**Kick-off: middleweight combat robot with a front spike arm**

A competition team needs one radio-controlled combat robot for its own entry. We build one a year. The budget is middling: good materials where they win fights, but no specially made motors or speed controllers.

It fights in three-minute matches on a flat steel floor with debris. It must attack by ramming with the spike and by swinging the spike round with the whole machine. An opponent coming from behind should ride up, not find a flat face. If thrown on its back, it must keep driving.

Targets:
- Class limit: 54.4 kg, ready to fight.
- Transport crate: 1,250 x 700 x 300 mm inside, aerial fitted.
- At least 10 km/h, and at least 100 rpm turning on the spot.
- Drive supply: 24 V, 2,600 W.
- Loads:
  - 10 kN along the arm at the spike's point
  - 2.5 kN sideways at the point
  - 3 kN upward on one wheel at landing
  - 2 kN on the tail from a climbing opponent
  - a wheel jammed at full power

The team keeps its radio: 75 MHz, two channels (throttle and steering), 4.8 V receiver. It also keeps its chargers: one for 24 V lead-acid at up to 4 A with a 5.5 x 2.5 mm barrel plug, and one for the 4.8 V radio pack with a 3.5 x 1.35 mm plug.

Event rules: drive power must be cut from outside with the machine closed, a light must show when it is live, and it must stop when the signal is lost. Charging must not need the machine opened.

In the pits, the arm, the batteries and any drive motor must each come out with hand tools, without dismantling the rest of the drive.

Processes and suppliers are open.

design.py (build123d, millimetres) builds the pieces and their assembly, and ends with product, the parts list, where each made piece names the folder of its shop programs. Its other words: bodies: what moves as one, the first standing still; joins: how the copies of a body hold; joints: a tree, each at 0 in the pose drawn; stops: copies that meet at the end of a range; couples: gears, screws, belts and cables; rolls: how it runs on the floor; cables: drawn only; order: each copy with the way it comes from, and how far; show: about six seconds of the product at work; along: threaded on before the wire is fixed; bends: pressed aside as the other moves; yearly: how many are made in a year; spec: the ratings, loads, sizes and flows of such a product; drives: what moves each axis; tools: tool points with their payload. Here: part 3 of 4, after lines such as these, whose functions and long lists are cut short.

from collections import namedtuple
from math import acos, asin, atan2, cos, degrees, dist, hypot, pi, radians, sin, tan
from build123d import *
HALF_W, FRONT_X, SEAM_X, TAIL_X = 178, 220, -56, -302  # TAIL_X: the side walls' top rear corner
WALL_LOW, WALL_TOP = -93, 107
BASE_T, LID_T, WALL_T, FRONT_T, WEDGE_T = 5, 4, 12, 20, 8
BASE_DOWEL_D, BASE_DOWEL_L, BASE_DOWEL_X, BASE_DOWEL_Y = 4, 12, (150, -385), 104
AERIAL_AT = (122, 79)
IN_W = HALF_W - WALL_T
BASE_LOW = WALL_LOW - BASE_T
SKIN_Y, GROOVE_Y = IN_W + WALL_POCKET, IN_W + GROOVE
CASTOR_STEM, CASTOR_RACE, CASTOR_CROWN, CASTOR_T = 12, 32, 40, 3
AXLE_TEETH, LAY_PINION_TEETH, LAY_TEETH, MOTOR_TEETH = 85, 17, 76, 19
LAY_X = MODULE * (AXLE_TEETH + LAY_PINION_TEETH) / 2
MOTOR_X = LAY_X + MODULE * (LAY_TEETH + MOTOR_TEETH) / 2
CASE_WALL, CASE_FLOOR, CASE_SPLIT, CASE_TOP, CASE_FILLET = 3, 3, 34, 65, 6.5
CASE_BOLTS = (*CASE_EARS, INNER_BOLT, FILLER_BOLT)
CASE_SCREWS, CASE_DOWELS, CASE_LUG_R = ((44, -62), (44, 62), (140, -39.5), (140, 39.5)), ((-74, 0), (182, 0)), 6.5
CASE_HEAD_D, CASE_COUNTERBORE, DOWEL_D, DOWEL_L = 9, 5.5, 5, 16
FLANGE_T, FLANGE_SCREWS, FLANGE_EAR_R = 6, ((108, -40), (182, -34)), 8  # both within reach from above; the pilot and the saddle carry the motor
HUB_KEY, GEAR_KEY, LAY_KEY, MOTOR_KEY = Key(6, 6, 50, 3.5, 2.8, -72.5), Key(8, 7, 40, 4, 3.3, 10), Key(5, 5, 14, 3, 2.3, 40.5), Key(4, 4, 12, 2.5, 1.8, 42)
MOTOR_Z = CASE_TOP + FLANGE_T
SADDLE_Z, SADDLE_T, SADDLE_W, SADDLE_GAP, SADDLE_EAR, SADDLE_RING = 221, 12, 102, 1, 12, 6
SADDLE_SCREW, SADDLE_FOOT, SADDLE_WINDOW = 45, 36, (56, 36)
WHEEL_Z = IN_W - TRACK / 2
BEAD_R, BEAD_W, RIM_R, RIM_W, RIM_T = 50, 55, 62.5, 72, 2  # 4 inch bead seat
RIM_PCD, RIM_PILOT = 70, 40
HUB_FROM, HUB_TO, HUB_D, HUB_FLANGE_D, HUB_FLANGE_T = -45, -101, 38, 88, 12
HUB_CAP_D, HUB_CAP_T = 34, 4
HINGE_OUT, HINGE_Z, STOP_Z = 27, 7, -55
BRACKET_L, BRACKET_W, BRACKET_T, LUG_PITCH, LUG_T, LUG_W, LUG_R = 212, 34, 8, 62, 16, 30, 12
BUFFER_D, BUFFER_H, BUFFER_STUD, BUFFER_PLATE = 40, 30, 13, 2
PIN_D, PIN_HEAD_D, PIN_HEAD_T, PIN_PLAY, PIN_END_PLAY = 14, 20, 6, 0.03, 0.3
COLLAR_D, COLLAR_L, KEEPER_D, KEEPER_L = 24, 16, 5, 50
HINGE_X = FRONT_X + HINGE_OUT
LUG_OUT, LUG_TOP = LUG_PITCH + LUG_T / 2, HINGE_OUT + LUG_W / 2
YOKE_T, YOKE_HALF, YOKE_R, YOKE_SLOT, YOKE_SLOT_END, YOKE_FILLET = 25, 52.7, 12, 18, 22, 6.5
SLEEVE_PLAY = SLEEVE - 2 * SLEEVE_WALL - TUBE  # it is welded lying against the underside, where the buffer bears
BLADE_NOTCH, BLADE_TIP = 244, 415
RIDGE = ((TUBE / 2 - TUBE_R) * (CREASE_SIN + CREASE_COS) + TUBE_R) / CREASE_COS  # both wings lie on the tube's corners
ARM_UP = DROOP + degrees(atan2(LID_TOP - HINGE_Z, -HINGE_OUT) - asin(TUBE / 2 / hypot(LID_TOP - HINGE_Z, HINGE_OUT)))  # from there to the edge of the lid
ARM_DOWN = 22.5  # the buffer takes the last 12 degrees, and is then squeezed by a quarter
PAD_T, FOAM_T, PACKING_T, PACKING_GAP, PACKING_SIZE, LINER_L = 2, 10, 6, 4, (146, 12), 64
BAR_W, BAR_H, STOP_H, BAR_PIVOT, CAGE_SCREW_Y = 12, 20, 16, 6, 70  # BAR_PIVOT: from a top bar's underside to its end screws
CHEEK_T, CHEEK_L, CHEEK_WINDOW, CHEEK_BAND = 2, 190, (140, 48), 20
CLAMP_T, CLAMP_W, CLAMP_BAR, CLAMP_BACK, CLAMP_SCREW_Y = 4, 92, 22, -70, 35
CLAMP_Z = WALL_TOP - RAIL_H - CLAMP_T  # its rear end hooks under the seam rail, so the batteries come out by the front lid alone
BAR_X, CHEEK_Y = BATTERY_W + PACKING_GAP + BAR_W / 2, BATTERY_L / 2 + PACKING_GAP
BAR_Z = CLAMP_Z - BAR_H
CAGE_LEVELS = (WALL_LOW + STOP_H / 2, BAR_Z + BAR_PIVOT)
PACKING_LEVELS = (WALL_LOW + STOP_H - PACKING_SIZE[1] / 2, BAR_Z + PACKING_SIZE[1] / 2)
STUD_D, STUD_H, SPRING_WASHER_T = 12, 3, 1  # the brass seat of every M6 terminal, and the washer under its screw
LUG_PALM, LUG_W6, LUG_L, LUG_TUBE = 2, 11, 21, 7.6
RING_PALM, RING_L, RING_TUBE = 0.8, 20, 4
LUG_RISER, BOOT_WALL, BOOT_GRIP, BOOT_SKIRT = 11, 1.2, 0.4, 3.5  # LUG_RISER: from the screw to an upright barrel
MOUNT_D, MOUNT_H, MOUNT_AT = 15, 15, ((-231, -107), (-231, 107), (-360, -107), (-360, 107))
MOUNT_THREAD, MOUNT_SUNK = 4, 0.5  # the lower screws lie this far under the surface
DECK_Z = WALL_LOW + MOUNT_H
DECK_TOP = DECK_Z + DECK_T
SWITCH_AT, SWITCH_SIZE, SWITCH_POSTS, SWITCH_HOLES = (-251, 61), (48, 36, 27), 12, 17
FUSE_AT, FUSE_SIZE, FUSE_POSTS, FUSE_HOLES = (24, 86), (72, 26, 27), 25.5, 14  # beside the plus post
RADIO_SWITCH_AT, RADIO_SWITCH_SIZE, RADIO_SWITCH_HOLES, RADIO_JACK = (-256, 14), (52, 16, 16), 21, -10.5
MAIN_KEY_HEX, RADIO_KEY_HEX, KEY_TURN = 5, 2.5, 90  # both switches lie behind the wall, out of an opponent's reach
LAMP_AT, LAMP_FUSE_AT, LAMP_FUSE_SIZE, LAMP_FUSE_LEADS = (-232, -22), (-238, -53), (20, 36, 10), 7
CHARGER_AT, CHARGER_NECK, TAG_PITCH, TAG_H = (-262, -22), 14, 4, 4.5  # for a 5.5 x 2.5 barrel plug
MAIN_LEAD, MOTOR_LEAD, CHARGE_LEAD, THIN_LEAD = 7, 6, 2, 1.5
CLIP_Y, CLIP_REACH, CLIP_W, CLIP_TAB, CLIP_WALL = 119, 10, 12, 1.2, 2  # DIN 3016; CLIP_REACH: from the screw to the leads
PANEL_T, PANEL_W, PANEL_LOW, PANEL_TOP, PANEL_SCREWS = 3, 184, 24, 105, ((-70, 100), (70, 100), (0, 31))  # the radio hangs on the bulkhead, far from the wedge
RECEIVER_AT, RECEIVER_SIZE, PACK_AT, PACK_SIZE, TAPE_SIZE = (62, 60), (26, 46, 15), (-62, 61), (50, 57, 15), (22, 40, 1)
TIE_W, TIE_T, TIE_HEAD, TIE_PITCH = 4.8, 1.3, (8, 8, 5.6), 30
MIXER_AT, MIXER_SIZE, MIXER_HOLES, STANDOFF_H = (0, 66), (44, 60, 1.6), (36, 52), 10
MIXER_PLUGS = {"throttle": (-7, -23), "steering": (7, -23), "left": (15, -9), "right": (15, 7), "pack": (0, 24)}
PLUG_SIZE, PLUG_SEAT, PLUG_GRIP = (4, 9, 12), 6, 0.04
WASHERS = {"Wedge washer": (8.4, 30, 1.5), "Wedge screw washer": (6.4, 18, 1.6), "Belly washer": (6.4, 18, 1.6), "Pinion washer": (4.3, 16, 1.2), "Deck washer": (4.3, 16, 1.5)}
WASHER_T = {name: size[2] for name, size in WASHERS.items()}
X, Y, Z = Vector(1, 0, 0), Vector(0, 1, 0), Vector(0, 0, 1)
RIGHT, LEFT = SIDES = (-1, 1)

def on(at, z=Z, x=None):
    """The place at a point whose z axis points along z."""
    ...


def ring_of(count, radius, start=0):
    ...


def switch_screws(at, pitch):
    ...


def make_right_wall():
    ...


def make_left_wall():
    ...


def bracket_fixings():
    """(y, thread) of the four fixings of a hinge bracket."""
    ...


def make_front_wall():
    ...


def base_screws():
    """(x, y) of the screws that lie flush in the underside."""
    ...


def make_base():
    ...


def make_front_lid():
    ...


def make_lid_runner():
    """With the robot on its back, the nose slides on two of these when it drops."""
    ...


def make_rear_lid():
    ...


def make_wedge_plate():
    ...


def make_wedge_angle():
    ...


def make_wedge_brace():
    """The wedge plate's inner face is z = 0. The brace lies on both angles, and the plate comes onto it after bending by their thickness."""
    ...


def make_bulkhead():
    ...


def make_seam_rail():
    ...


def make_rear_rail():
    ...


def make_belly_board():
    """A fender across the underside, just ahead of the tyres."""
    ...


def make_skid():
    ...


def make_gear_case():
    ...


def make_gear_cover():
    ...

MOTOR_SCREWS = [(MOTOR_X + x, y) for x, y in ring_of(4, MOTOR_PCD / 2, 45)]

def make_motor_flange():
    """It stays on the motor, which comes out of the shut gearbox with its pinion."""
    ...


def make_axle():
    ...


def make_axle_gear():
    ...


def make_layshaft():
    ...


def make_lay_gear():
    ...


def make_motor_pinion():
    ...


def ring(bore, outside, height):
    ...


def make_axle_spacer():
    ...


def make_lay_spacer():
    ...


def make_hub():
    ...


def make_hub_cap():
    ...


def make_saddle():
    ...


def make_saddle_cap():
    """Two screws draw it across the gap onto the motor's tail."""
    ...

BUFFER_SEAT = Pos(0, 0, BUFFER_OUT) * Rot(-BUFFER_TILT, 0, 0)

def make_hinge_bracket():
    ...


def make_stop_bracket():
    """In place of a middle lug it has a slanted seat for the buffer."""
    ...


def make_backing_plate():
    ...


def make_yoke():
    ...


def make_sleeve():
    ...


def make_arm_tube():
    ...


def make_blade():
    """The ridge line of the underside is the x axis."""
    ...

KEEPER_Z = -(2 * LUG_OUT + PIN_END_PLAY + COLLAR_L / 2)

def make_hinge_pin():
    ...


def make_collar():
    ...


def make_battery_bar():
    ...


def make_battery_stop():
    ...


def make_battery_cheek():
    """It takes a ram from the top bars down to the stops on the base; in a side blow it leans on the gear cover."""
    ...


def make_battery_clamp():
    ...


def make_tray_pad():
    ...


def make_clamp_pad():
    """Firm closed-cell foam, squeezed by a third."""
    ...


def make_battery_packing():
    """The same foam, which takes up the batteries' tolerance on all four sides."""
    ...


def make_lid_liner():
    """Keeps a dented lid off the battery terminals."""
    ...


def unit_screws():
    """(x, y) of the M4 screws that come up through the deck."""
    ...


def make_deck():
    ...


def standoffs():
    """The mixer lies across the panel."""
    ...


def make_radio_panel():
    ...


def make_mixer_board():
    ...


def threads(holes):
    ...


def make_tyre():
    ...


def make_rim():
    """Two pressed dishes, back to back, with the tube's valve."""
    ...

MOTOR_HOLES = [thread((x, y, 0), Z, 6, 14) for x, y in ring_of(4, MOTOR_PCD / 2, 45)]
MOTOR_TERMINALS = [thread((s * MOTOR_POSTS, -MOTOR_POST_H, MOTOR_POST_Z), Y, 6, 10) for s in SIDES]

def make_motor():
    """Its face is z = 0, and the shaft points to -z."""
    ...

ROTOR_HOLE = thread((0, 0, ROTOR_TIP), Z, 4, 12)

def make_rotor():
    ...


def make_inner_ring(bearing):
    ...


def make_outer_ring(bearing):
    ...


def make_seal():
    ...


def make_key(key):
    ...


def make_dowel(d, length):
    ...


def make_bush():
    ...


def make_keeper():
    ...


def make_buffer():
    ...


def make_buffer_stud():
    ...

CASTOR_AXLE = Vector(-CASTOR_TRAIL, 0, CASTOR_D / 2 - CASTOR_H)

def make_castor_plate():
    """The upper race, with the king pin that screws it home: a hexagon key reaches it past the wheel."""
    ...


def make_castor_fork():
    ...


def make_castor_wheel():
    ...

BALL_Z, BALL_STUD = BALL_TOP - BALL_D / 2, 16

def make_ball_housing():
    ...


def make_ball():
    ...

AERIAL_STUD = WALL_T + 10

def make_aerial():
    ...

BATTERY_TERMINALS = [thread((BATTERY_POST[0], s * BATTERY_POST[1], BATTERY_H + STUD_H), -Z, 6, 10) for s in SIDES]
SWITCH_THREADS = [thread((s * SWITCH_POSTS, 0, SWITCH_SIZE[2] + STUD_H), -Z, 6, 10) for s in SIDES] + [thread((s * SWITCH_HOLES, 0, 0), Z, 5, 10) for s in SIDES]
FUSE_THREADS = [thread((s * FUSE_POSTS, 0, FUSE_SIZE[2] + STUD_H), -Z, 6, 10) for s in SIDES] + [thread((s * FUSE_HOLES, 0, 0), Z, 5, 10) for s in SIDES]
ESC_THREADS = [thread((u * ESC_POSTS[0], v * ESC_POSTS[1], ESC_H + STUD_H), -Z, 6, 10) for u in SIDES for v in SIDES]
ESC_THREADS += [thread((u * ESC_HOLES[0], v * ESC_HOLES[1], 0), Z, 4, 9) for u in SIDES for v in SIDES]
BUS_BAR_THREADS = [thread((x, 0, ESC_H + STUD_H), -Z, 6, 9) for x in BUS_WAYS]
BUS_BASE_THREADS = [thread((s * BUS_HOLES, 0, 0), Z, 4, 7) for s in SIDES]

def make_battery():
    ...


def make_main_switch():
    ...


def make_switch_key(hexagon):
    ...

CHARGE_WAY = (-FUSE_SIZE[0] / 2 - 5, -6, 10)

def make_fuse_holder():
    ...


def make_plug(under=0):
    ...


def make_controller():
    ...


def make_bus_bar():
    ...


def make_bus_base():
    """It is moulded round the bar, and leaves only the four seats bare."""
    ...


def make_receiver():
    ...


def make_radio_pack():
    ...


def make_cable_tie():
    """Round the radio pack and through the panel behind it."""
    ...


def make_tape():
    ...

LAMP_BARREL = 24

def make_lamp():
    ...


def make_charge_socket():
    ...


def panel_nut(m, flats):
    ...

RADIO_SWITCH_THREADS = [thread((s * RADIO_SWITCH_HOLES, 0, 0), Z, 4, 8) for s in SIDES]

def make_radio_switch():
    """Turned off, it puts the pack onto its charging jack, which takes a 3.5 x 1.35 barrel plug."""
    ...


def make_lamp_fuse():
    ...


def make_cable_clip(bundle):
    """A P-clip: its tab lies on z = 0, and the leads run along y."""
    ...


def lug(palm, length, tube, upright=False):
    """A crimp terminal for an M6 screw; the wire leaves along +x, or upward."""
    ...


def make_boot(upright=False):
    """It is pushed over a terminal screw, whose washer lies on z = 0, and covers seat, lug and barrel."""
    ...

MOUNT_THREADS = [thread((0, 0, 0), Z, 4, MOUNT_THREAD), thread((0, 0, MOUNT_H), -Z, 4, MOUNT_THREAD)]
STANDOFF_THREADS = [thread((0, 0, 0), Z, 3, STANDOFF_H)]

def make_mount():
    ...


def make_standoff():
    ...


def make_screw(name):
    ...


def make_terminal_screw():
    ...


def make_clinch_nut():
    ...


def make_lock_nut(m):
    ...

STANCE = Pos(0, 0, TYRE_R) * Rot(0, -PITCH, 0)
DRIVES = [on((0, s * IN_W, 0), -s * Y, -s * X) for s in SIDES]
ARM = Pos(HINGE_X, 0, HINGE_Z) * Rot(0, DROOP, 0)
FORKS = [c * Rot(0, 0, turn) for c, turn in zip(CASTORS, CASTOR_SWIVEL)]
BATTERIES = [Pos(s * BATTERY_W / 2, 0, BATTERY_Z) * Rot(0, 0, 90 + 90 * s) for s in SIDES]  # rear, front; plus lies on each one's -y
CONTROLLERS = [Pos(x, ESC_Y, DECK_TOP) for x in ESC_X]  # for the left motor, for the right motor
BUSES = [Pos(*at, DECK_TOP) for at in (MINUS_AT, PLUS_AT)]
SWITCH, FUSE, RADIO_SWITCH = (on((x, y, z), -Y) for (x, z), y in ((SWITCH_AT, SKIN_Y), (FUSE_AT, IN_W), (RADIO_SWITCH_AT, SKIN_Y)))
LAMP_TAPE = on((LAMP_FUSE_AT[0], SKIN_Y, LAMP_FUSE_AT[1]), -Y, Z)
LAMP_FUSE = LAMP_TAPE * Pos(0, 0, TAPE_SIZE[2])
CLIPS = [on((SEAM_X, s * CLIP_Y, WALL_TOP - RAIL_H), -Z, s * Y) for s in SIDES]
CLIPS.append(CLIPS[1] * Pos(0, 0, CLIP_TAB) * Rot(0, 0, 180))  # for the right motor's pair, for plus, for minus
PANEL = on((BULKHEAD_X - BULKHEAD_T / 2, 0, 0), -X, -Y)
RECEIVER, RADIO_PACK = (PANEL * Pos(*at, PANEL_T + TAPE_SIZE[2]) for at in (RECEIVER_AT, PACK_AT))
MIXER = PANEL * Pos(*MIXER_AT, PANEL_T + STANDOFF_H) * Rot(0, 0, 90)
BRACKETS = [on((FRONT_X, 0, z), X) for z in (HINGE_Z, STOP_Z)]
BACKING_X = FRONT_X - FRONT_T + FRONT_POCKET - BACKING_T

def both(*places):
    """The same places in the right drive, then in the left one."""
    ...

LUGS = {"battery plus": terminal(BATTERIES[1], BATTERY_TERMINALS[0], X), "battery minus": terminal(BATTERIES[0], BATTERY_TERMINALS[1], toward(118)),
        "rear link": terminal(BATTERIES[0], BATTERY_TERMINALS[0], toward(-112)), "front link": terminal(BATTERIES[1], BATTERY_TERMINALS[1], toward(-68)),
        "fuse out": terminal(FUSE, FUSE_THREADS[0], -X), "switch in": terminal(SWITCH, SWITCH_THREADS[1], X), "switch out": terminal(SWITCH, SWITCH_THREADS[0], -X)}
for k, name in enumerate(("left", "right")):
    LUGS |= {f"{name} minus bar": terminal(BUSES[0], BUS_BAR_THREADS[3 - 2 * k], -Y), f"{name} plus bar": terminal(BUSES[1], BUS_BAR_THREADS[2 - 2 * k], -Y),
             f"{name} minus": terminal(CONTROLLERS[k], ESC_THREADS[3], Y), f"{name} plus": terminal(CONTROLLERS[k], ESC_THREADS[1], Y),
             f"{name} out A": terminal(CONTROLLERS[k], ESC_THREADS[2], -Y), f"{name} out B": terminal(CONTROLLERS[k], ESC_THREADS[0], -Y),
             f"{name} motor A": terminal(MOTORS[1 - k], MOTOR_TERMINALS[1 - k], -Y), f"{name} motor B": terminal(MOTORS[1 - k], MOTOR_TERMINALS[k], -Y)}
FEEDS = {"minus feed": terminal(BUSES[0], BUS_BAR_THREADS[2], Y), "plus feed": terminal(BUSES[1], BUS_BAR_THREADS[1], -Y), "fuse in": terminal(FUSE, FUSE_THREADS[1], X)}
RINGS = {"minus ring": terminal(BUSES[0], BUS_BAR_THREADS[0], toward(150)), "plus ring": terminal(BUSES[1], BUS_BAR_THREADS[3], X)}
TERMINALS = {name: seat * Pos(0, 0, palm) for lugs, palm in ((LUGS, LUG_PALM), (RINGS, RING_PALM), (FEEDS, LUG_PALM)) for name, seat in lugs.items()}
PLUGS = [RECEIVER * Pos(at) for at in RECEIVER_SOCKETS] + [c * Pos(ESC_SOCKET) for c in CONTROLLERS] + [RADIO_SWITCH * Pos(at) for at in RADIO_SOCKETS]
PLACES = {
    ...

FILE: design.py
    "Motor screw": both(*[on((x, y, CASE_TOP), -Z) for x, y in MOTOR_SCREWS]), "Flange screw": both(*[Pos(x, y, MOTOR_Z) for x, y in FLANGE_SCREWS]),
    "Dowel": both(*[Pos(x, y, CASE_SPLIT - DOWEL_L / 2) for x, y in CASE_DOWELS]),
    "Case screw": both(*[on((x, y, CASE_COUNTERBORE), -Z) for x, y in CASE_SCREWS]),
    "Gearbox screw": both(*[on((x, y, -WALL_T), -Z) for x, y in CASE_BOLTS]),
    **{name: both(Pos(MOTOR_X, 0, SADDLE_Z) * Rot(0, 0, 180)) for name in ("Saddle", "Saddle cap")},
    "Saddle screw": both(*[on((MOTOR_X + s * SADDLE_SCREW, -SADDLE_GAP - 2 * SADDLE_EAR, SADDLE_Z + SADDLE_T / 2), -Y) for s in SIDES]),
    **{name: both(Pos(0, 0, WHEEL_Z)) for name in ("Tyre", "Rim")},
    "Rim bolt": both(*[on((x, y, WHEEL_Z - RIM_T), -Z) for x, y in ring_of(4, RIM_PCD / 2, 45)]),
    "Hub cap": both(on((0, 0, HUB_TO), -Z)), "Hub bolt": both(on((0, 0, HUB_TO - HUB_CAP_T), -Z)),
    # arm
    "Hinge bracket": BRACKETS[:1], "Stop bracket": BRACKETS[1:], "Backing plate": [on((BACKING_X, 0, 0), X)],
    **{name: [BRACKETS[1] * BUFFER_SEAT] for name in ("Buffer", "Buffer stud")},
    "Bracket bolt": [b * Pos(y, 0, BRACKET_T) for b in BRACKETS for y, m in bracket_fixings() if m == 10],
    "Bracket screw": [b * Pos(y, 0, BRACKET_T) for b in BRACKETS for y, m in bracket_fixings() if m == 8],
    "Bracket bolt nut": [on((BACKING_X, y, z), -X) for z in (HINGE_Z, STOP_Z) for y, m in bracket_fixings() if m == 10],
    "Bracket screw nut": [on((BACKING_X, y, z), -X) for z in (HINGE_Z, STOP_Z) for y, m in bracket_fixings() if m == 8],
    "Yoke": [ARM], "Sleeve": [ARM * Pos(0, 0, SLEEVE_PLAY / 2)], "Arm tube": [ARM], "Blade": [ARM * Pos(0, 0, RIDGE)], "Bush": [ARM * on((0, s * YOKE_HALF, 0), s * Y) for s in SIDES],
    "Hinge pin": [on((HINGE_X, LUG_OUT, HINGE_Z), Y, Z)], "Collar": [on((HINGE_X, -LUG_OUT - PIN_END_PLAY, HINGE_Z), -Y, Z)],
    "Keeper": [Pos(HINGE_X, LUG_OUT + KEEPER_Z, HINGE_Z + COLLAR_D / 2 - KEEPER_L)],
    # batteries and electrics
    "Tray pad": [Pos(0, 0, WALL_LOW)], "Battery": BATTERIES, "Battery stop": [Pos(s * BAR_X, 0, WALL_LOW) for s in SIDES], "Battery bar": [Pos(s * BAR_X, 0, BAR_Z) for s in SIDES],
    "Battery cheek": [on((0, s * CHEEK_Y, 0), s * Y, -s * X) for s in SIDES],
    "Cheek screw": [on((u * BAR_X, s * (CHEEK_Y + CHEEK_T), z), s * Y) for s in SIDES for u in SIDES for z in CAGE_LEVELS],
    "Battery packing": [on(way * out + Z * z, -way) for way, out in ((-X, BAR_X - BAR_W / 2), (X, BAR_X - BAR_W / 2), (-Y, CHEEK_Y), (Y, CHEEK_Y)) for z in PACKING_LEVELS],
    "Cage screw": [on((x, y, BASE_LOW), -Z) for x, y in base_screws()["cage"]],
    "Clamp pad": [Pos(0, 0, CLAMP_Z - FOAM_T)], "Battery clamp": [Pos(0, 0, CLAMP_Z)], "Lid liner": [Pos(0, 0, WALL_TOP - PAD_T)],
    "Clamp screw": [Pos(BAR_X, s * CLAMP_SCREW_Y, CLAMP_Z + CLAMP_T) for s in SIDES],
    "Mount": [Pos(x, y, WALL_LOW) for x, y in MOUNT_AT], "Mount screw": [on((x, y, BASE_LOW + MOUNT_SUNK), -Z) for x, y in MOUNT_AT],
    "Deck": [Pos(0, 0, DECK_Z)], "Deck washer": [Pos(x, y, DECK_TOP) for x, y in MOUNT_AT], "Deck screw": [Pos(x, y, DECK_TOP + WASHER_T["Deck washer"]) for x, y in MOUNT_AT],
    "Controller": CONTROLLERS, "Bus base": BUSES, "Bus bar": BUSES, "Unit screw": [on((x, y, DECK_Z), -Z) for x, y in unit_screws()],
    "Radio panel": [PANEL], "Panel screw": [PANEL * Pos(u, z, PANEL_T) for u, z in PANEL_SCREWS],
    "Standoff": [PANEL * Pos(u, z, PANEL_T) for u, z in standoffs()], "Standoff screw": [PANEL * on((u, z, 0), -Z) for u, z in standoffs()],
    "Mixer board": [MIXER], "Board screw": [PANEL * Pos(u, z, PANEL_T + STANDOFF_H + MIXER_SIZE[2]) for u, z in standoffs()],
    "Tape": [PANEL * Pos(*at, PANEL_T) for at in (RECEIVER_AT, PACK_AT)] + [LAMP_TAPE], "Receiver": [RECEIVER], "Radio pack": [RADIO_PACK],
    "Cable tie": [RADIO_PACK * Pos(s * TIE_PITCH / 2, 0, 0) for s in SIDES],
    "Plug": [p * Pos(0, 0, -PLUG_SEAT) for p in PLUGS],
    "Main switch": [SWITCH], "Switch key": [SWITCH], "Fuse holder": [FUSE],
    **{name: [on((x, HALF_W, z), Y) for x, z in switch_screws(at, pitch)]
       for name, at, pitch in (("Switch screw", SWITCH_AT, SWITCH_HOLES), ("Fuse screw", FUSE_AT, FUSE_HOLES), ("Radio switch screw", RADIO_SWITCH_AT, RADIO_SWITCH_HOLES))},
    "Charge socket": [on((CHARGER_AT[0], HALF_W, CHARGER_AT[1]), Y)], "Charge nut": [on((CHARGER_AT[0], SKIN_Y, CHARGER_AT[1]), -Y)],
    "Lamp": [on((LAMP_AT[0], HALF_W, LAMP_AT[1]), Y)], "Lamp nut": [on((LAMP_AT[0], SKIN_Y, LAMP_AT[1]), -Y)],
    "Lamp fuse": [LAMP_FUSE], "Radio switch": [RADIO_SWITCH], "Radio key": [RADIO_SWITCH],
    "Motor lead clip": CLIPS[:1], "Battery lead clip": CLIPS[1:], "Clip nut": [c * Pos(0, 0, CLIP_TAB) for c in CLIPS[::2]], "Clip screw": [Pos(SEAM_X, s * CLIP_Y, WALL_TOP) for s in SIDES],
    "Aerial": [on((AERIAL_AT[0], -HALF_W, AERIAL_AT[1]), -Y)], "Aerial nut": [on((AERIAL_AT[0], -IN_W, AERIAL_AT[1]), Y)],
    "Lug": list(LUGS.values()), "Feed lug": list(FEEDS.values()), "Ring terminal": list(RINGS.values()), "Terminal screw": list(TERMINALS.values()),
    "Boot": [TERMINALS[name] for name in (*LUGS, *RINGS)], "Feed boot": [TERMINALS[name] for name in FEEDS],
}

# Screws in tapped holes and clinch nuts are bought with a nylon locking patch, which is neither drawn nor in their names
SCREWS = {"Base screw": "ISO10642 M5x16", "Front screw": "ISO7380 M8x25", "Bulkhead screw": "ISO10642 M6x25", "Rail screw": "ISO10642 M6x25", "Lid screw": "ISO7380 M6x16",
          "Wedge bolt": "ISO7380 M8x30", "Wedge screw": "ISO7380 M6x20", "Belly screw": "ISO4762 M6x35", "Skid screw": "ISO10642 M6x16", "Flange screw": "ISO4762 M6x16",
          "Pinion screw": "ISO4762 M4x10", "Motor screw": "ISO10642 M6x16", "Case screw": "ISO4762 M5x40", "Gearbox screw": "ISO7380 M8x25", "Saddle screw": "ISO4762 M5x35",
          "Rim bolt": "ISO4017 M8x16", "Hub bolt": "ISO4017 M8x20", "Bracket bolt": "ISO7380 M10x30", "Bracket screw": "ISO10642 M8x30", "Cage screw": "ISO10642 M6x16",
          "Clamp screw": "ISO7380 M6x16", "Mount screw": "ISO10642 M4x8", "Deck screw": "ISO7380 M4x10", "Unit screw": "ISO7380 M4x10", "Standoff screw": "ISO7380 M3x8",
          "Board screw": "ISO7380 M3x6", "Switch screw": "ISO7380 M5x12", "Radio switch screw": "ISO7380 M4x10", "Clip screw": "ISO10642 M5x30",
          "Cheek screw": "ISO7380 M6x16", "Panel screw": "ISO7380 M4x12", "Fuse screw": "ISO7380 M5x20", "Runner screw": "ISO10642 M4x10"}
NUTS = {"Wedge bolt nut": 8, "Clip nut": 5, "Ball nut": 8, "Bracket bolt nut": 10, "Bracket screw nut": 8, "Aerial nut": 6}


def copies(name, shape=None):
    if shape is None:
        shape = make_screw(SCREWS[name]) if name in SCREWS else make_lock_nut(NUTS[name]) if name in NUTS else ring(*WASHERS[name])
    return [STANCE * place * shape for place in PLACES[name]]


if __name__ == "__main__":
    assembly = Compound(children=[
        *copies("Base", make_base()),  # Base
        *copies("Right wall", make_right_wall()),  # Right wall
        *copies("Left wall", make_left_wall()),  # Left wall
        *copies("Front wall", make_front_wall()),  # Front wall
        *copies("Front lid", make_front_lid()),  # Front lid
        *copies("Rear lid", make_rear_lid()),  # Rear lid
        *copies("Wedge plate", make_wedge_plate()),  # Wedge plate
        *copies("Wedge angle", make_wedge_angle()),  # Wedge angle
        *copies("Wedge brace", make_wedge_brace()),  # Wedge brace
        *copies("Bulkhead", make_bulkhead()),  # Bulkhead
        *copies("Seam rail", make_seam_rail()),  # Seam rail
        *copies("Rear rail", make_rear_rail()),  # Rear rail
        *copies("Belly board", make_belly_board()),  # Belly board
        *copies("Skid", make_skid()),  # Skid
        *copies("Base dowel", make_dowel(BASE_DOWEL_D, BASE_DOWEL_L)),  # Base dowel
        *copies("Base screw"),  # Base screw
        *copies("Front screw"),  # Front screw
        *copies("Bulkhead screw"),  # Bulkhead screw
        *copies("Rail screw"),  # Rail screw
        *copies("Lid screw"),  # Lid screw
        *copies("Wedge washer"),  # Wedge washer

        *copies("Wedge bolt"),  # Wedge bolt
        *copies("Wedge bolt nut"),  # Wedge bolt nut
        *copies("Wedge screw washer"),  # Wedge screw washer
        *copies("Wedge screw"),  # Wedge screw
        *copies("Wedge nut", make_clinch_nut()),  # Wedge nut
        *copies("Belly washer"),  # Belly washer
        *copies("Belly screw"),  # Belly screw
        *copies("Skid screw"),  # Skid screw
        *copies("Base nut", make_clinch_nut()),  # Base nut
        *copies("Castor plate", make_castor_plate()),  # Castor plate
        *copies("Castor fork", make_castor_fork()),  # Castor fork
        *copies("Castor wheel", make_castor_wheel()),  # Castor wheel
        *copies("Ball housing", make_ball_housing()),  # Ball housing
        *copies("Ball", make_ball()),  # Ball
        *copies("Ball nut"),  # Ball nut
        *copies("Lid runner", make_lid_runner()),  # Lid runner
        *copies("Runner screw"),  # Runner screw
        *copies("Gear case", make_gear_case()),  # Gear case
        *copies("Gear cover", make_gear_cover()),  # Gear cover
        *copies("Axle", make_axle()),  # Axle
        *copies("Axle gear", make_axle_gear()),  # Axle gear
        *copies("Hub", make_hub()),  # Hub
        *copies("Layshaft", make_layshaft()),  # Layshaft
        *copies("Lay gear", make_lay_gear()),  # Lay gear
        *copies("Axle bearing inner ring", make_inner_ring("6205")),  # Axle bearing inner ring
        *copies("Axle bearing outer ring", make_outer_ring("6205")),  # Axle bearing outer ring
        *copies("Cover bearing inner ring", make_inner_ring("6004")),  # Cover bearing inner ring
        *copies("Cover bearing outer ring", make_outer_ring("6004")),  # Cover bearing outer ring
        *copies("Lay bearing inner ring", make_inner_ring("6002")),  # Lay bearing inner ring
        *copies("Lay bearing outer ring", make_outer_ring("6002")),  # Lay bearing outer ring
        *copies("Seal", make_seal()),  # Seal
        *copies("Axle spacer", make_axle_spacer()),  # Axle spacer
        *copies("Lay spacer", make_lay_spacer()),  # Lay spacer
        *copies("Motor", make_motor()),  # Motor
        *copies("Rotor", make_rotor()),  # Rotor
        *copies("Motor pinion", make_motor_pinion()),  # Motor pinion
        *copies("Hub key", make_key(HUB_KEY)),  # Hub key
        *copies("Gear key", make_key(GEAR_KEY)),  # Gear key
        *copies("Lay key", make_key(LAY_KEY)),  # Lay key
        *copies("Motor key", make_key(MOTOR_KEY)),  # Motor key
        *copies("Pinion washer"),  # Pinion washer
        *copies("Pinion screw"),  # Pinion screw
        *copies("Motor flange", make_motor_flange()),  # Motor flange
        *copies("Motor screw"),  # Motor screw
        *copies("Flange screw"),  # Flange screw
        *copies("Dowel", make_dowel(DOWEL_D, DOWEL_L)),  # Dowel
        *copies("Case screw"),  # Case screw
        *copies("Gearbox screw"),  # Gearbox screw
        *copies("Saddle", make_saddle()),  # Saddle
        *copies("Saddle cap", make_saddle_cap()),  # Saddle cap
        *copies("Saddle screw"),  # Saddle screw
        *copies("Tyre", make_tyre()),  # Tyre
        *copies("Rim", make_rim()),  # Rim
        *copies("Rim bolt"),  # Rim bolt
        *copies("Hub cap", make_hub_cap()),  # Hub cap
        *copies("Hub bolt"),  # Hub bolt
        *copies("Hinge bracket", make_hinge_bracket()),  # Hinge bracket
        *copies("Stop bracket", make_stop_bracket()),  # Stop bracket
        *copies("Buffer", make_buffer()),  # Buffer
        *copies("Buffer stud", make_buffer_stud()),  # Buffer stud
        *copies("Backing plate", make_backing_plate()),  # Backing plate
        *copies("Bracket bolt"),  # Bracket bolt
        *copies("Bracket screw"),  # Bracket screw
        *copies("Bracket bolt nut"),  # Bracket bolt nut
        *copies("Bracket screw nut"),  # Bracket screw nut
        *copies("Yoke", make_yoke()),  # Yoke
        *copies("Sleeve", make_sleeve()),  # Sleeve
        *copies("Arm tube", make_arm_tube()),  # Arm tube
        *copies("Blade", make_blade()),  # Blade
        *copies("Bush", make_bush()),  # Bush
        *copies("Hinge pin", make_hinge_pin()),  # Hinge pin
        *copies("Collar", make_collar()),  # Collar
        *copies("Keeper", make_keeper()),  # Keeper
        *copies("Battery stop", make_battery_stop()),  # Battery stop
        *copies("Battery bar", make_battery_bar()),  # Battery bar
        *copies("Battery cheek", make_battery_cheek()),  # Battery cheek
        *copies("Cheek screw"),  # Cheek screw
        *copies("Battery packing", make_battery_packing()),  # Battery packing
        *copies("Tray pad", make_tray_pad()),  # Tray pad
        *copies("Battery", make_battery()),  # Battery
        *copies("Clamp pad", make_clamp_pad()),  # Clamp pad
        *copies("Lid liner", make_lid_liner()),  # Lid liner
        *copies("Battery clamp", make_battery_clamp()),  # Battery clamp
        *copies("Cage screw"),  # Cage screw
        *copies("Clamp screw"),  # Clamp screw
        *copies("Mount", make_mount()),  # Mount
        *copies("Mount screw"),  # Mount screw
        *copies("Deck", make_deck()),  # Deck
        *copies("Deck washer"),  # Deck washer
        *copies("Deck screw"),  # Deck screw
        *copies("Controller", make_controller()),  # Controller
        *copies("Bus base", make_bus_base()),  # Bus base
        *copies("Bus bar", make_bus_bar()),  # Bus bar
        *copies("Unit screw"),  # Unit screw
        *copies("Radio panel", make_radio_panel()),  # Radio panel
        *copies("Panel screw"),  # Panel screw
        *copies("Standoff", make_standoff()),  # Standoff
        *copies("Standoff screw"),  # Standoff screw
        *copies("Mixer board", make_mixer_board()),  # Mixer board
        *copies("Board screw"),  # Board screw
        *copies("Tape", make_tape()),  # Tape
        *copies("Receiver", make_receiver()),  # Receiver
        *copies("Radio pack", make_radio_pack()),  # Radio pack
        *copies("Cable tie", make_cable_tie()),  # Cable tie
        *copies("Plug", make_plug()),  # Plug
        *copies("Main switch", make_main_switch()),  # Main switch
        *copies("Switch key", make_switch_key(MAIN_KEY_HEX)),  # Switch key
        *copies("Fuse holder", make_fuse_holder()),  # Fuse holder
        *copies("Switch screw"),  # Switch screw
        *copies("Fuse screw"),  # Fuse screw
        *copies("Charge socket", make_charge_socket()),  # Charge socket
        *copies("Charge nut", panel_nut(12, 15)),  # Charge nut
        *copies("Lamp", make_lamp()),  # Lamp
        *copies("Lamp nut", panel_nut(12, 15)),  # Lamp nut
        *copies("Radio switch", make_radio_switch()),  # Radio switch
        *copies("Radio key", make_switch_key(RADIO_KEY_HEX)),  # Radio key
        *copies("Radio switch screw"),  # Radio switch screw
        *copies("Lamp fuse", make_lamp_fuse()),  # Lamp fuse
        *copies("Motor lead clip", make_cable_clip(2 * MOTOR_LEAD)),  # Motor lead clip
        *copies("Battery lead clip", make_cable_clip(MAIN_LEAD)),  # Battery lead clip
        *copies("Clip screw"),  # Clip screw
        *copies("Clip nut"),  # Clip nut
        *copies("Aerial", make_aerial()),  # Aerial
        *copies("Aerial nut"),  # Aerial nut
        *copies("Lug", lug(LUG_PALM, LUG_L, LUG_TUBE)),  # Lug
        *copies("Feed lug", lug(LUG_PALM, LUG_L, LUG_TUBE, upright=True)),  # Feed lug
        *copies("Ring terminal", lug(RING_PALM, RING_L, RING_TUBE)),  # Ring terminal
        *copies("Terminal screw", make_terminal_screw()),  # Terminal screw
        *copies("Boot", make_boot()),  # Boot
        *copies("Feed boot", make_boot(upright=True)),  # Feed boot
    ])


# ================================================================ Product
def world(point):
    return list((STANCE * Pos(point)).position)


def heading(way, place=Location()):
    return [round(c, 6) for c in (STANCE * place * Pos(way)).position - (STANCE * place).position]


def named(*names, half=None):
    """Every copy of these pieces; with half, those of the right (0) or the left (1) side."""
    found = []
    for name in names:
        count = len(PLACES[name])
        numbers = range(count) if half is None else range(half * count // 2, (half + 1) * count // 2)
        found += [f"{name}-{k + 1}" for k in numbers]
    return found


def fit(which, way=Z, travel=60, half=None):
    """Steps that bring copies in from a direction of their own; those that come the same way go together."""
    ways = {}
    for copy in named(which, half=half) if isinstance(which, str) else which:
        name, number = copy.rsplit("-", 1)
        ways.setdefault(tuple(heading(way, PLACES[name][int(number) - 1])), []).append(copy)
    return [{"put": group, "from": list(direction), "travel": travel} for direction, group in ways.items()]


def built(name, steps, way, travel, place=Location()):
    """A group that is built aside, and the step that brings it in."""
    return [{"group": name, "steps": steps}, {"put": ["@" + name], "from": heading(way, place), "travel": travel}]


def first(*which):
    return [{"put": list(which)}]


def rings(bearing, number):
    return [f"{bearing} bearing {part} ring-{number}" for part in ("inner", "outer")]


def gearbox_steps(k):
    """Gears and bearings are pressed onto the shafts. Both shafts then slide into the case together, in mesh, and the cover slides over them."""
    n, hand, drive = k + 1, HANDS[k], DRIVES[k]
    axle = first(f"Axle-{n}") + fit(rings("Axle", n), -Z, 110) + fit("Gear key", half=k)
    axle += fit("Axle gear", travel=90, half=k) + fit("Axle spacer", half=k) + fit(rings("Cover", n))
    layshaft = first(f"Layshaft-{n}") + fit(rings("Lay", 2 * n - 1), -Z) + fit("Lay key", half=k) + fit("Lay gear", half=k) + fit("Lay spacer", half=k) + fit(rings("Lay", 2 * n))
    shafts = built(f"{hand} shafts", axle + built(f"{hand} layshaft", layshaft, X, 80, drive), Z, 150, drive)
    return first(f"Gear case-{n}") + fit("Seal", travel=90, half=k) + fit("Dowel", half=k) + shafts + fit("Gear cover", half=k) + fit("Case screw", half=k)


def lowered(name, steps, k, slide):
    """A part of a drive is lowered into the finished box and slid outward, and comes out the same way."""
    return [{"group": name, "steps": steps}, {"put": ["@" + name], "path": [heading(Z * slide, DRIVES[k]), heading(Z * 220)]}]


def motor_steps(k):
    motor = first(f"Motor-{k + 1}", f"Rotor-{k + 1}") + fit("Motor flange", -Z, half=k) + fit("Motor screw", half=k)
    motor += fit("Motor key", half=k) + fit("Motor pinion", -Z, half=k) + fit("Pinion washer", half=k) + fit("Pinion screw", half=k)
    return lowered(f"{HANDS[k]} motor", motor, k, 45) + fit("Flange screw", half=k)


def side_steps(k):
    hand, washers, bolts = HANDS[k], named("Wedge washer", half=k), named("Wedge bolt", half=k)
    angle = first(f"Wedge angle-{k + 1}") + fit("Wedge nut", half=k)
    steps = first(f"{hand.title()} wall-1") + built(f"{hand} angle", angle, Y, 60, PLACES["Wedge angle"][k]) + fit(washers[::2]) + fit(bolts[::2]) + fit("Wedge bolt nut", half=k)
    if hand == "right":
        return steps + fit("Wedge brace") + brace_bolt(k) + fit("Aerial") + fit("Aerial nut")
    steps += fit(named("Main switch", "Switch key")) + fit("Switch screw") + fit("Fuse holder") + fit("Fuse screw") + fit("Lamp") + fit("Lamp nut") + fit("Charge socket") + fit("Charge nut")
    return steps + fit(named("Radio switch", "Radio key")) + fit("Radio switch screw") + fit(["Tape-3"]) + fit("Lamp fuse") + wired(ON_WALL)


def brace_bolt(k):
    return fit(named("Wedge washer", half=k)[1:2]) + fit(named("Wedge bolt", half=k)[1:2])


def wired(names):
    """Lug, screw and boot on each of these terminals."""
    layers = [{**dict(zip(LUGS, named("Lug"))), **dict(zip(RINGS, named("Ring terminal"))), **dict(zip(FEEDS, named("Feed lug")))},
              dict(zip(TERMINALS, named("Terminal screw"))), dict(zip(TERMINALS, named("Boot", "Feed boot")))]
    return [step for layer in layers for step in fit([layer[name] for name in names], travel=150)]


def cable(d, finish, start, *via, end):
    """A lead between two (point, direction) ends, both pointing out of their terminals. It passes points, or (point, direction) where it is led."""
    led = [start, *[p if isinstance(p, tuple) and len(p) == 2 else (p, None) for p in via], (end[0], -end[1])]
    points = [Vector(point) for point, _ in led]
    ways = [way if way is not None else (points[k] - points[k - 1]).normalized() + (points[k + 1] - points[k]).normalized() for k, (_, way) in enumerate(led)]
    return {"d": d, "finish": finish, "through": [["frame", world(p), heading(w.normalized())] for p, w in zip(points, ways)]}


def clipped(clip, bundle, way, aside=0):
    """Takes a lead straight through a clip, forward (1) or back (-1)."""
    middle = (clip * Pos(CLIP_REACH + bundle / 2 + aside, 0, CLIP_WALL + bundle / 2)).position
    return [(middle + X * s * way * (CLIP_W / 2 + 2), X * way) for s in SIDES]


def mouth(place, at, way):
    return (place * Pos(at)).position, (place * Pos(way)).position - place.position


HANDS, CASTOR_HANDS = ("right", "left"), ("right", "middle", "left")
LUG_END = {name: mouth(place, (LUG_L, 0, LUG_TUBE / 2 + 0.2), X) for name, place in LUGS.items()}
LUG_END |= {name: mouth(place, (LUG_RISER, 0, LUG_L - 1), Z) for name, place in FEEDS.items()}
LUG_END |= {name: mouth(place, (RING_L, 0, RING_TUBE / 2 + 0.2), X) for name, place in RINGS.items()}
PLUG_END = [mouth(place, (0, 0, PLUG_SIZE[2] - PLUG_SEAT), Z) for place in PLUGS[:4]]
PACK_PLUG_END, MIXER_PLUG_END = ([mouth(place, (0, -s * 2.5, PLUG_SIZE[2] - PLUG_SEAT), Z) for s in SIDES] for place in PLUGS[4:])  # plus, minus
PAD_END = {name: mouth(MIXER, (*at, MIXER_SIZE[2]), Z) for name, at in MIXER_PLUGS.items()}
SUPPLY_END = [mouth(MIXER, (MIXER_PLUGS["pack"][0] + 2 * s, MIXER_PLUGS["pack"][1], MIXER_SIZE[2]), Z) for s in SIDES]  # plus, minus
PACK_END = [mouth(RADIO_PACK, (-PACK_SIZE[0] / 2, y, PACK_SIZE[2] / 2), -X) for y in (-15, -20)]  # plus, minus
LAMP_END = [mouth(PLACES["Lamp"][0], (s * 2, 0, -LAMP_BARREL), -Z) for s in SIDES]
LAMP_FUSE_END = [mouth(LAMP_FUSE, (0, -s * LAMP_FUSE_LEADS, LAMP_FUSE_SIZE[2]), Z) for s in SIDES]  # rear, front
TAG_END = [mouth(PLACES["Charge socket"][0], (x, 0, -CHARGER_NECK - TAG_H), -Z) for x in (0, TAG_PITCH)]  # pin, sleeve
TAG_SIDE = mouth(PLACES["Charge socket"][0], (TAG_PITCH + 0.2, 0, 1.5 - CHARGER_NECK - TAG_H), X)
RED, BLACK, YELLOW = "red rubber", "black rubber", "yellow rubber"

AL, HARD_AL, BRIGHT, GEAR_STEEL, S355, CHROMOLY = "aluminium 6061-T6", "aluminium 7075-T6", "aluminium", "case-hardening steel 16MnCr5", "structural steel S355", "alloy steel 42CrMo4"
MADE = {
    **dict.fromkeys(("Base", "Right wall", "Left wall", "Front lid", "Rear lid", "Wedge angle", "Wedge brace", "Bulkhead", "Seam rail", "Rear rail",
                     "Gear case", "Gear cover", "Motor flange", "Saddle", "Saddle cap", "Battery clamp", "Battery bar", "Battery stop", "Battery cheek"), (AL, BRIGHT)),
    **dict.fromkeys(("Axle gear", "Layshaft", "Lay gear", "Motor pinion"), (GEAR_STEEL, "steel")),
    **dict.fromkeys(("Yoke", "Sleeve", "Arm tube", "Axle", "Hinge pin"), (CHROMOLY, "oiled steel")),
    **dict.fromkeys(("Axle spacer", "Lay spacer"), ("steel C45", "steel")),
    **dict.fromkeys(("Tray pad", "Lid liner"), ("rubber", "black rubber")),
    **dict.fromkeys(("Clamp pad", "Battery packing"), ("foam", "black foam")),
    "Front wall": (HARD_AL, BRIGHT), "Backing plate": (S355, "oiled steel"),
    "Wedge plate": ("PC", "#2a2f4a plastic"), "Belly board": ("plywood", "plywood"), "Skid": ("acetal (POM)", "black plastic"), "Lid runner": ("acetal (POM)", "black plastic"),
    "Hub": (HARD_AL, "white paint"), "Hub cap": (S355, "white paint"),
    "Hinge bracket": (HARD_AL, "#b3202a anodised aluminium"), "Stop bracket": (HARD_AL, "#1d1b1c anodised aluminium"),
    "Blade": (CHROMOLY, "#d8d7de paint"), "Collar": ("stainless steel 303", "stainless steel"),
    "Deck": ("PC", "clear"), "Radio panel": ("PC", "clear"), "Mixer board": ("FR4", "green"),
}
WHEEL = "pneumatic wheel 4.10/3.50-4, knobby tyre and tube on a four-bolt steel rim"
CASTOR = "low heavy-duty swivel castor, stem M10 x 12, 38 x 25 nylon, 100 kg"
BUFFER = "rubber stop buffer 40 x 30, 55 Shore A, one stud M8 x 13"
BALL_CASTOR = "ball transfer unit 22, M8 stud, steel ball, 130 kg"
MOTOR = "brushed permanent-magnet DC motor 24 V, 79 x 170, 4800 rpm, 2.3 N m at 55 A, with suppression capacitors across the brushes and from each brush to the can"
BUS = "bus bar 250 A, four M6 terminals, moulded into an insulating base with brass inserts"
BIG_SWITCH = "main switch 24 V DC 200 A, turned by a hexagon key, with brass inserts"
SMALL_SWITCH = "radio switch 24 V DC 10 A with two keyed sockets and a charging jack, turned by a hexagon key, with brass inserts"
BOUGHT = {  # name as sold, material, finish, grams, threads
    "Tyre": (WHEEL, "rubber", "#3a3533 rubber", 1040), "Rim": (WHEEL, "mild steel S235", "white paint", 650),
    "Castor plate": (CASTOR, "zinc steel", "zinc steel", 40, [{"male": True, "d": 10, "pitch": 1.5, "from": [0, 0, 0], "to": [0, 0, CASTOR_STEM]}]),
    "Castor fork": (CASTOR, "zinc steel", "#c9ab86 zinc steel", 90), "Castor wheel": (CASTOR, "PA6", "#4c4848 plastic", 31),
    "Buffer": (BUFFER, "rubber", "black rubber", 41), "Buffer stud": (BUFFER, "zinc steel", "zinc steel", 23, [{"male": True, "d": 8, "pitch": 1.25, "from": [0, 0, 0], "to": [0, 0, -BUFFER_STUD]}]),
    "Ball housing": (BALL_CASTOR, "zinc steel", "zinc steel", 90, [{"male": True, "d": 8, "pitch": 1.25, "from": [0, 0, 0], "to": [0, 0, -BALL_STUD]}]),
    "Ball": (BALL_CASTOR, "bearing steel 100Cr6", "blackened steel", 44),
    "Motor": (MOTOR, "mild steel S235", "black paint", 2600, threads(MOTOR_HOLES + MOTOR_TERMINALS)), "Rotor": (MOTOR, "steel C45", "steel", 1200, threads([ROTOR_HOLE])),
    "Seal": ("rotary shaft seal 25 x 40 x 7, type A, nbr", "rubber", "black rubber", 11.8),
    # With a wheel jammed, the keys alone would bear 150 MPa on their flanks; the press fits of both large gears carry that torque too.
    **{name: (f"parallel key DIN6885 A {key.w} x {key.h} x {key.length}, steel C45", "steel C45", "bright steel", round(key.w * key.h * (key.length - key.w / 5) * 0.00785, 1))
       for name, key in (("Hub key", HUB_KEY), ("Gear key", GEAR_KEY), ("Lay key", LAY_KEY), ("Motor key", MOTOR_KEY))},
    **{name: (f"large or penny washer M{int(bore)}, {d} x {t}, zinc steel", "zinc steel", "zinc steel", round((d * d - bore * bore) * t * 0.0062, 1)) for name, (bore, d, t) in WASHERS.items()},
    "Bush": ("flanged composite bush 14 x 16 x 12, flange 22", "mild steel strip with sintered bronze and PTFE lining", "tin-plated steel", 5.59),
    "Keeper": (f"slotted spring pin ISO 8752 {KEEPER_D} x {KEEPER_L}, heavy duty", "spring steel", "zinc steel", 4.6),
    "Battery": ("sealed lead-acid battery 12 V 17 Ah, M6 terminals", "ABS", "#303236 plastic", 6200, threads(BATTERY_TERMINALS)),
    "Mount": ("rubber buffer mount 15 x 15 M4, two tapped holes", "zinc steel", "black rubber", 7, threads(MOUNT_THREADS)),
    "Controller": ("reversing speed controller 24 V, 120 A steady, 200 A for 2 s, with fan, signal-loss stop and brass inserts", "ABS", "black plastic", 190, threads(ESC_THREADS)),
    "Bus base": (BUS, "PA6-GF30", "black plastic", 25, threads(BUS_BASE_THREADS)), "Bus bar": (BUS, "brass", "tin-plated brass", 110, threads(BUS_BAR_THREADS)),
    "Standoff": ("brass board spacer M3 x 10, tapped through", "brass", "brass", 1.76, threads(STANDOFF_THREADS)),
    "Tape": ("double-sided foam tape 1 mm", "foam", "grey foam", 0.3),
    "Receiver": ("radio control receiver 75 MHz, two channels, 4.8 V 20 mA", "ABS", "black plastic", 22),
    "Radio pack": ("NiCd receiver battery 4.8 V 600 mAh, four AA cells with a resettable 2 A fuse", "PVC", "yellow plastic", 95),
    "Plug": ("keyed servo plug, three pins, 3 A", "PA6", "black plastic", 0.5),
    "Main switch": (BIG_SWITCH, "PA6-GF30", "white plastic", 85, threads(SWITCH_THREADS)), "Switch key": (BIG_SWITCH, "steel C45", "blackened steel", 12),
    "Fuse holder": ("bolt-down fuse 125 A 32 V, slow, in a holder with brass inserts and a second way of 5 A", "PA6-GF30", "black plastic", 80, threads(FUSE_THREADS)),
    "Lamp": ("power lamp, red LED, 24 V 15 mA, M12 barrel", "brass", "red plastic", 9, [{"male": True, "d": 12, "pitch": 1, "from": [0, 0, 0], "to": [0, 0, -12]}]),
    "Charge socket": ("charging socket for a 5.5 x 2.5 plug, M12 neck, 24 V 5 A", "PA6-GF30", "black plastic", 2.6,
                      [{"male": True, "d": 12, "pitch": 1, "from": [0, 0, 0], "to": [0, 0, -CHARGER_NECK]}]),
    **dict.fromkeys(("Lamp nut", "Charge nut"), ("panel nut M12 x 1", "brass", "nickel", 2, [{"male": False, "d": 12, "pitch": 1, "from": [0, 0, 0], "to": [0, 0, 2.5]}])),
    "Cable tie": ("nylon ratchet tie, 4.8 wide, 220 N, cut off at its head", "PA6", "black plastic", 1.45),
    "Lamp fuse": ("mini blade fuse 1 A 32 V in an in-line holder", "PA6", "black plastic", 9),
    "Radio switch": (SMALL_SWITCH, "PA6-GF30", "white plastic", 16, threads(RADIO_SWITCH_THREADS)), "Radio key": (SMALL_SWITCH, "steel C45", "blackened steel", 1.5),
    **{name: (f"cable clip DIN 3016 {d} x {CLIP_W}, steel with a rubber lining", "zinc steel", "black rubber", grams)
       for name, d, grams in (("Motor lead clip", 2 * MOTOR_LEAD, 7), ("Battery lead clip", MAIN_LEAD, 5))},
    "Terminal screw": ("terminal screw M6 x 10 with a captive spring washer", "zinc steel", "zinc steel", 3.9, [{"male": True, "d": 6, "pitch": 1, "from": [0, 0, 0], "to": [0, 0, SPRING_WASHER_T - 10]}]),
    "Aerial": ("flexible whip aerial 75 MHz on an insulated M6 stud", "PA6", "black plastic", 14, [{"male": True, "d": 6, "pitch": 1, "from": [0, 0, -8], "to": [0, 0, -AERIAL_STUD]}]),
    "Lug": ("crimp lug for 6 to 10 mm2, M6 hole", "copper", "tin-plated copper", 3.6), "Feed lug": ("right-angle crimp lug for 10 mm2, M6 hole", "copper", "tin-plated copper", 3.6),
    "Ring terminal": ("ring terminal 0.5 to 1.5 mm2, M6", "copper", "tin-plated copper", 0.9),
    "Boot": ("insulating boot for an M6 lug", "silicone", "black rubber", 1.7), "Feed boot": ("insulating boot for a right-angle M6 lug", "silicone", "black rubber", 1.8),
}
STANDARD = {**SCREWS, **{name: f"ISO7040 M{m}" for name, m in NUTS.items()}, "Dowel": f"ISO2338 {DOWEL_D}x{DOWEL_L}", "Base dowel": f"ISO2338 {BASE_DOWEL_D}x{BASE_DOWEL_L}",
            "Base nut": "CLINCH M6", "Wedge nut": "CLINCH M6",
            **{f"{place} bearing {part} ring": f"BEARING {size}" for place, size in (("Axle", 6205), ("Cover", 6004), ("Lay", 6002)) for part in ("inner", "outer")}}

bodies, joints, joins, couples = {"frame": named("Base")}, [], [], []
for k, hand in enumerate(HANDS):
    n = k + 1
    bodies[f"{hand} wheel"] = named("Axle", "Axle gear", "Gear key", "Axle spacer", "Axle bearing inner ring", "Cover bearing inner ring", "Hub key", "Hub", "Hub cap", "Hub bolt",
                                    "Rim", "Rim bolt", "Tyre", half=k)
    bodies[f"{hand} layshaft"] = named("Layshaft", "Lay gear", "Lay key", "Lay spacer", "Lay bearing inner ring", half=k)
    bodies[f"{hand} rotor"] = named("Rotor", "Motor pinion", "Motor key", "Pinion washer", "Pinion screw", half=k)
    for body, x, z in (("wheel", 0, WHEEL_Z), ("layshaft", LAY_X, CASE_SPLIT), ("rotor", MOTOR_X, CASE_TOP)):
        joints.append({"name": f"{hand} {body}", "type": "hinge", "on": "frame", "moves": f"{hand} {body}", "at": world((DRIVES[k] * Pos(x, 0, z)).position), "axis": [0, 1, 0]})
    couples += [{"follows": f"{hand} layshaft", "drive": f"{hand} wheel", "ratio": -AXLE_TEETH / LAY_PINION_TEETH, "between": [f"Layshaft-{n}", f"Axle gear-{n}"]},
                {"follows": f"{hand} rotor", "drive": f"{hand} layshaft", "ratio": -LAY_TEETH / MOTOR_TEETH, "between": [f"Motor pinion-{n}", f"Lay gear-{n}"]}]
    for bearing, number, shaft in (("Axle", n, "Axle"), ("Cover", n, "Axle"), ("Lay", 2 * n - 1, "Layshaft"), ("Lay", 2 * n, "Layshaft")):
        joins.append([rings(bearing, number)[0], f"{shaft}-{n}", "press"])
    joins += [[f"Axle gear-{n}", f"Axle-{n}", "press"], [f"Lay gear-{n}", f"Layshaft-{n}", "press"]]
    joins += [[copy, f"Gear case-{n}", "press"] for copy in named("Seal", "Dowel", half=k)] + [[f"Bush-{n}", "Yoke-1", "press"]]
for k, hand in enumerate(CASTOR_HANDS):
    bodies[f"{hand} castor fork"], bodies[f"{hand} castor wheel"] = [f"Castor fork-{k + 1}"], [f"Castor wheel-{k + 1}"]
    joints += [{"name": f"{hand} castor swivel", "type": "hinge", "on": "frame", "moves": f"{hand} castor fork", "at": world(FORKS[k].position), "axis": heading(Z, FORKS[k]), "holds_by": "load"},
               {"name": f"{hand} castor wheel", "type": "hinge", "on": f"{hand} castor fork", "moves": f"{hand} castor wheel",
                "at": world((FORKS[k] * Pos(CASTOR_AXLE)).position), "axis": heading(Y, FORKS[k])}]
for k, hand in enumerate(HANDS):
    bodies[f"{hand} ball"] = [f"Ball-{k + 1}"]
    joints.append({"name": f"{hand} ball", "type": "ball", "on": "frame", "moves": f"{hand} ball", "at": world(PLACES["Ball"][k].position), "axis": heading(Z), "slack": True})
bodies |= {"arm": named("Yoke", "Sleeve", "Arm tube", "Blade", "Bush"), "switch key": named("Switch key"), "radio key": named("Radio key")}
joints += [{"name": "arm", "type": "hinge", "on": "frame", "moves": "arm", "at": world(ARM.position), "axis": [0, -1, 0], "range": [-ARM_DOWN, ARM_UP], "holds_by": "load", "lifted": True},
           {"name": "main switch", "type": "hinge", "on": "frame", "moves": "switch key", "at": world(SWITCH.position), "axis": [0, 1, 0], "range": [0, KEY_TURN], "holds_by": ["Main switch-1", "Switch key-1"]},
           {"name": "radio switch", "type": "hinge", "on": "frame", "moves": "radio key", "at": world(RADIO_SWITCH.position), "axis": [0, 1, 0], "range": [0, KEY_TURN],
            "holds_by": ["Radio switch-1", "Radio key-1"]}]
# The arm is annealed chromoly, TIG welded at 250 C with matching rod: the tube butts on the yoke, that bead is ground flush, the sleeve covers it, and the blade
# lies on the tube's corners. The weld toes are blended. It goes to the furnace while still warm, is quenched as one in hot oil and tempered at 425 C;
# then it is tempered again at 630 C, standing yoke down in a salt bath that ends short of the blade. Bush seats and edges are ground last.
joins += [["Arm tube-1", "Yoke-1", "weld"], ["Sleeve-1", "Yoke-1", "weld"], ["Sleeve-1", "Arm tube-1", "weld"], ["Blade-1", "Arm tube-1", "weld"],
          ["Hinge pin-1", "Hinge bracket-1", "press"], ["Keeper-1", "Hinge pin-1", "press"], ["Keeper-1", "Collar-1", "press"],
          *[[copy, "Base-1", "press"] for copy in named("Base nut", "Base dowel")], *[[nut, f"Wedge angle-{k + 1}", "press"] for k in (0, 1) for nut in named("Wedge nut", half=k)],
          ["Tray pad-1", "Base-1", "glue"], ["Clamp pad-1", "Battery clamp-1", "glue"], ["Lid liner-1", "Front lid-1", "glue"], ["Tape-3", "Left wall-1", "glue"], ["Lamp fuse-1", "Tape-3", "glue"],
          *[[strip, f"Battery {on_which}", "glue"] for strip, on_which in zip(named("Battery packing"), ("stop-1", "bar-1", "stop-2", "bar-2", "cheek-1", "cheek-1", "cheek-2", "cheek-2"))],
          ["Tape-1", "Radio panel-1", "glue"], ["Tape-2", "Radio panel-1", "glue"], ["Receiver-1", "Tape-1", "glue"], ["Radio pack-1", "Tape-2", "glue"],
          *[[tie, "Radio pack-1", "tie"] for tie in named("Cable tie")], *[[boot, screw, "press"] for boot, screw in zip(named("Boot", "Feed boot"), named("Terminal screw"))],
          # pushed in by hand and held by their contacts
          *[[plug, unit, "press"] for plug, unit in zip(named("Plug"), ("Receiver-1", "Receiver-1", "Controller-1", "Controller-2", "Radio switch-1", "Radio switch-1"))]]

BASE_SCREWS = named("Base screw")
ON_BATTERIES, ON_WALL = ["battery plus", "battery minus", "rear link", "front link"], ["fuse in", "fuse out", "switch in", "switch out"]
ON_MOTORS = [name for name in TERMINALS if "motor" in name]
ON_DECK = [name for name in TERMINALS if name not in ON_BATTERIES + ON_WALL + ON_MOTORS]
front = (first("Front wall-1") + fit("Backing plate", -Z) + fit("Hinge bracket") + fit("Stop bracket") + fit("Bracket bolt") + fit("Bracket screw")
         + fit("Bracket bolt nut") + fit("Bracket screw nut") + fit(named("Buffer", "Buffer stud")))
deck = first("Deck-1") + fit("Controller") + fit(named("Bus base", "Bus bar", half=0)) + fit(named("Bus base", "Bus bar", half=1)) + fit("Unit screw") + fit(named("Plug")[2:4])
radio = (first("Radio panel-1") + fit("Standoff") + fit("Standoff screw") + fit("Mixer board") + fit("Board screw") + fit(named("Tape")[:2]) + fit("Receiver") + fit("Radio pack")
         + [{"put": named("Cable tie"), "in_place": "tied"}] + fit(named("Plug")[:2]))
cage = (first("Battery cheek-1") + fit(named("Battery stop", "Battery bar"), Y) + fit("Cheek screw", half=0) + fit("Battery cheek", half=1) + fit("Cheek screw", half=1)
        + fit("Battery packing", travel=20))
clamp = first("Battery clamp-1") + fit("Clamp pad", -Z)
weldment = first("Yoke-1") + fit("Arm tube", X) + fit("Sleeve", X, 330) + fit("Blade")
seam_rail = first("Seam rail-1") + fit(["Motor lead clip-1", "Battery lead clip-1"]) + fit(["Battery lead clip-2"]) + fit("Clip screw") + fit("Clip nut")
front_lid = first("Front lid-1") + fit("Lid liner", -Z) + fit("Lid runner") + fit("Runner screw")
rear_lid = first("Rear lid-1") + fit(named("Ball housing", "Ball", half=0)) + fit(named("Ball housing", "Ball", half=1)) + fit("Ball nut")
POINT = world((ARM * Pos(BLADE_TIP, 0, RIDGE)).position)

product = {
    "name": "Middleweight combat robot with a front spike arm",
    "yearly": 1,
    "pieces": {
        **{name: {"folder": name.lower().replace(" ", "_"), "material": material, "finish": finish} for name, (material, finish) in MADE.items()},
        **{name: {"bought": size, "finish": "steel" if name.endswith(("ring", "Dowel", "dowel")) else "white paint" if name == "Rim bolt" else "zinc steel"} for name, size in STANDARD.items()},
        **{name: dict(zip(("bought", "material", "finish", "grams", "threads"), data)) for name, data in BOUGHT.items()},
    },
    "bodies": bodies,
    "joins": joins,
    "joints": joints,
    "couples": couples,
    "stops": [{"joint": "arm", "at": -ARM_DOWN, "between": ["Sleeve-1", "Buffer-1"]}, {"joint": "arm", "at": ARM_UP, "between": ["Arm tube-1", "Front lid-1"]}],
    "bends": [["Buffer-1", "Sleeve-1"], ["Buffer-1", "Yoke-1"]],
    # 2.3 N m rated and 9.2 N m at the controller's 200 A, through 20:1 at 91%; 4800 rpm is 240 rpm at the wheel
    "drives": [{"joint": f"{hand} wheel", "by": [f"Motor-{k + 1}", f"Rotor-{k + 1}"], "rated": 42, "peak": 167, "speed": 1440, "brake": False} for k, hand in enumerate(HANDS)],
    "tools": [{"on": "Blade-1", "at": POINT, "payload_kg": 0}],
    "rolls": {"along": [1, 0, 0], "wheels": [["right wheel", "Tyre-1"], ["left wheel", "Tyre-2"]]},
    # 24 V rail: two 12 V 17 Ah blocks in series through a looped lead; 86 A with both tyres slipping, 110 A at rated torque, 360 A for an instant at the start.
    #   Plus: battery, 125 A fuse, main switch (the stop: it cuts both drives), plus bar. Minus: battery, minus bar. All 10 mm2, with a boot on every terminal.
    #   Each bar feeds both controllers (120 A steady, 200 A peak, each with its own fan) and, through a 1 A fuse, the power lamp (15 mA).
    #   Controller-1 drives the left motor and Controller-2 the right one, on 6 mm2 pairs. They brake by shorting; there are no encoders.
    #   With the switch off, the socket in the left wall charges both blocks at up to 4 A, through the fuse holder's 5 A way.
    # 4.8 V rail: the radio pack with its own fuse, through the radio switch behind the left wall to the mixer board; 40 mA for mixer, receiver and inputs.
    #   Pack and mixer plug into that switch, and the pack is charged at its jack.
    #   Two three-core leads bring throttle and steering from the receiver and take 4.8 V to it; two more take the mixed pulses to the controllers.
    #   One wire runs from the receiver to the aerial's stud. With no signal the mixer and the controllers fall to neutral.
    "cables": [
        cable(MAIN_LEAD, RED, LUG_END["rear link"], (-20, -113, 83), (0, -124, 83), (20, -113, 83), end=LUG_END["front link"]),
        cable(MAIN_LEAD, RED, LUG_END["battery plus"], (53, 80, 84), ((60.5, 99, 86), Y), end=LUG_END["fuse in"]),
        cable(MAIN_LEAD, RED, LUG_END["fuse out"], *clipped(CLIPS[1], MAIN_LEAD, -1), (-130, 135, 76), end=LUG_END["switch in"]),
        cable(MAIN_LEAD, RED, LUG_END["switch out"], (-307, 134, 52), (-317, 118, 24), (-307, 114, -8), end=LUG_END["plus feed"]),  # a loop lets the deck move on its mounts
        cable(MAIN_LEAD, BLACK, LUG_END["battery minus"], *clipped(CLIPS[2], MAIN_LEAD, -1), (-135, 107, 78), (-208, 108, 70), (-258, 101, 52), (-282, 92, 10), end=LUG_END["minus feed"]),
        *[cable(MAIN_LEAD, finish, LUG_END[f"{hand} {pole} bar"], end=LUG_END[f"{hand} {pole}"]) for hand in HANDS for pole, finish in (("minus", BLACK), ("plus", RED))],
        cable(MOTOR_LEAD, RED, LUG_END["left out A"], (-241, -112, -34), (-207, -118, 10), (-172, -90, 44), end=LUG_END["left motor A"]),
        cable(MOTOR_LEAD, BLACK, LUG_END["left out B"], (-262, -122, -34), (-207, -138, 16), (-149, -102, 46), end=LUG_END["left motor B"]),
        cable(MOTOR_LEAD, RED, LUG_END["right out A"], (-311, -112, -32), (-280, -114, 27), (-208, -116, 64), *clipped(CLIPS[0], 2 * MOTOR_LEAD, 1, -MOTOR_LEAD / 2),
              (0, -136, 80), (66, -132, 79), (116, -104, 72), (133, -44, 56), end=LUG_END["right motor A"]),

        cable(MOTOR_LEAD, BLACK, LUG_END["right out B"], (-332, -115, -36), (-292, -127, 31), (-208, -130, 68), *clipped(CLIPS[0], 2 * MOTOR_LEAD, 1, MOTOR_LEAD / 2),
              (0, -143, 80), (76, -140, 79), (140, -110, 72), (161, -44, 56), end=LUG_END["right motor B"]),
        cable(CHARGE_LEAD, RED, mouth(FUSE, CHARGE_WAY, -X), (-56, 156, 81), (-130, 153, 68), (-190, 146, 20), (-214, 139, 0), (-250, 136, -6), (-262, 146, -19), end=TAG_END[0]),
        cable(CHARGE_LEAD, BLACK, TAG_END[1], (-260, 147, -27), (-280, 140, -36), (-345, 132, -38), (-374, 118, -46), (-378, 105, -51), end=LUG_END["minus ring"]),
        cable(THIN_LEAD, RED, LUG_END["plus ring"], (-208, 134, -53), (-211, 145, -53), (-226, 150, -53), end=LAMP_FUSE_END[1]),
        cable(THIN_LEAD, RED, LAMP_FUSE_END[0], (-243, 151, -49), (-233, 142, -38), (-230, 144, -26), end=LAMP_END[1]),
        cable(THIN_LEAD, BLACK, LAMP_END[0], (-236, 148, -22), (-241, 146, -22), (-246, 148, -22), ((-248, 154, -22), Y), end=TAG_SIDE),
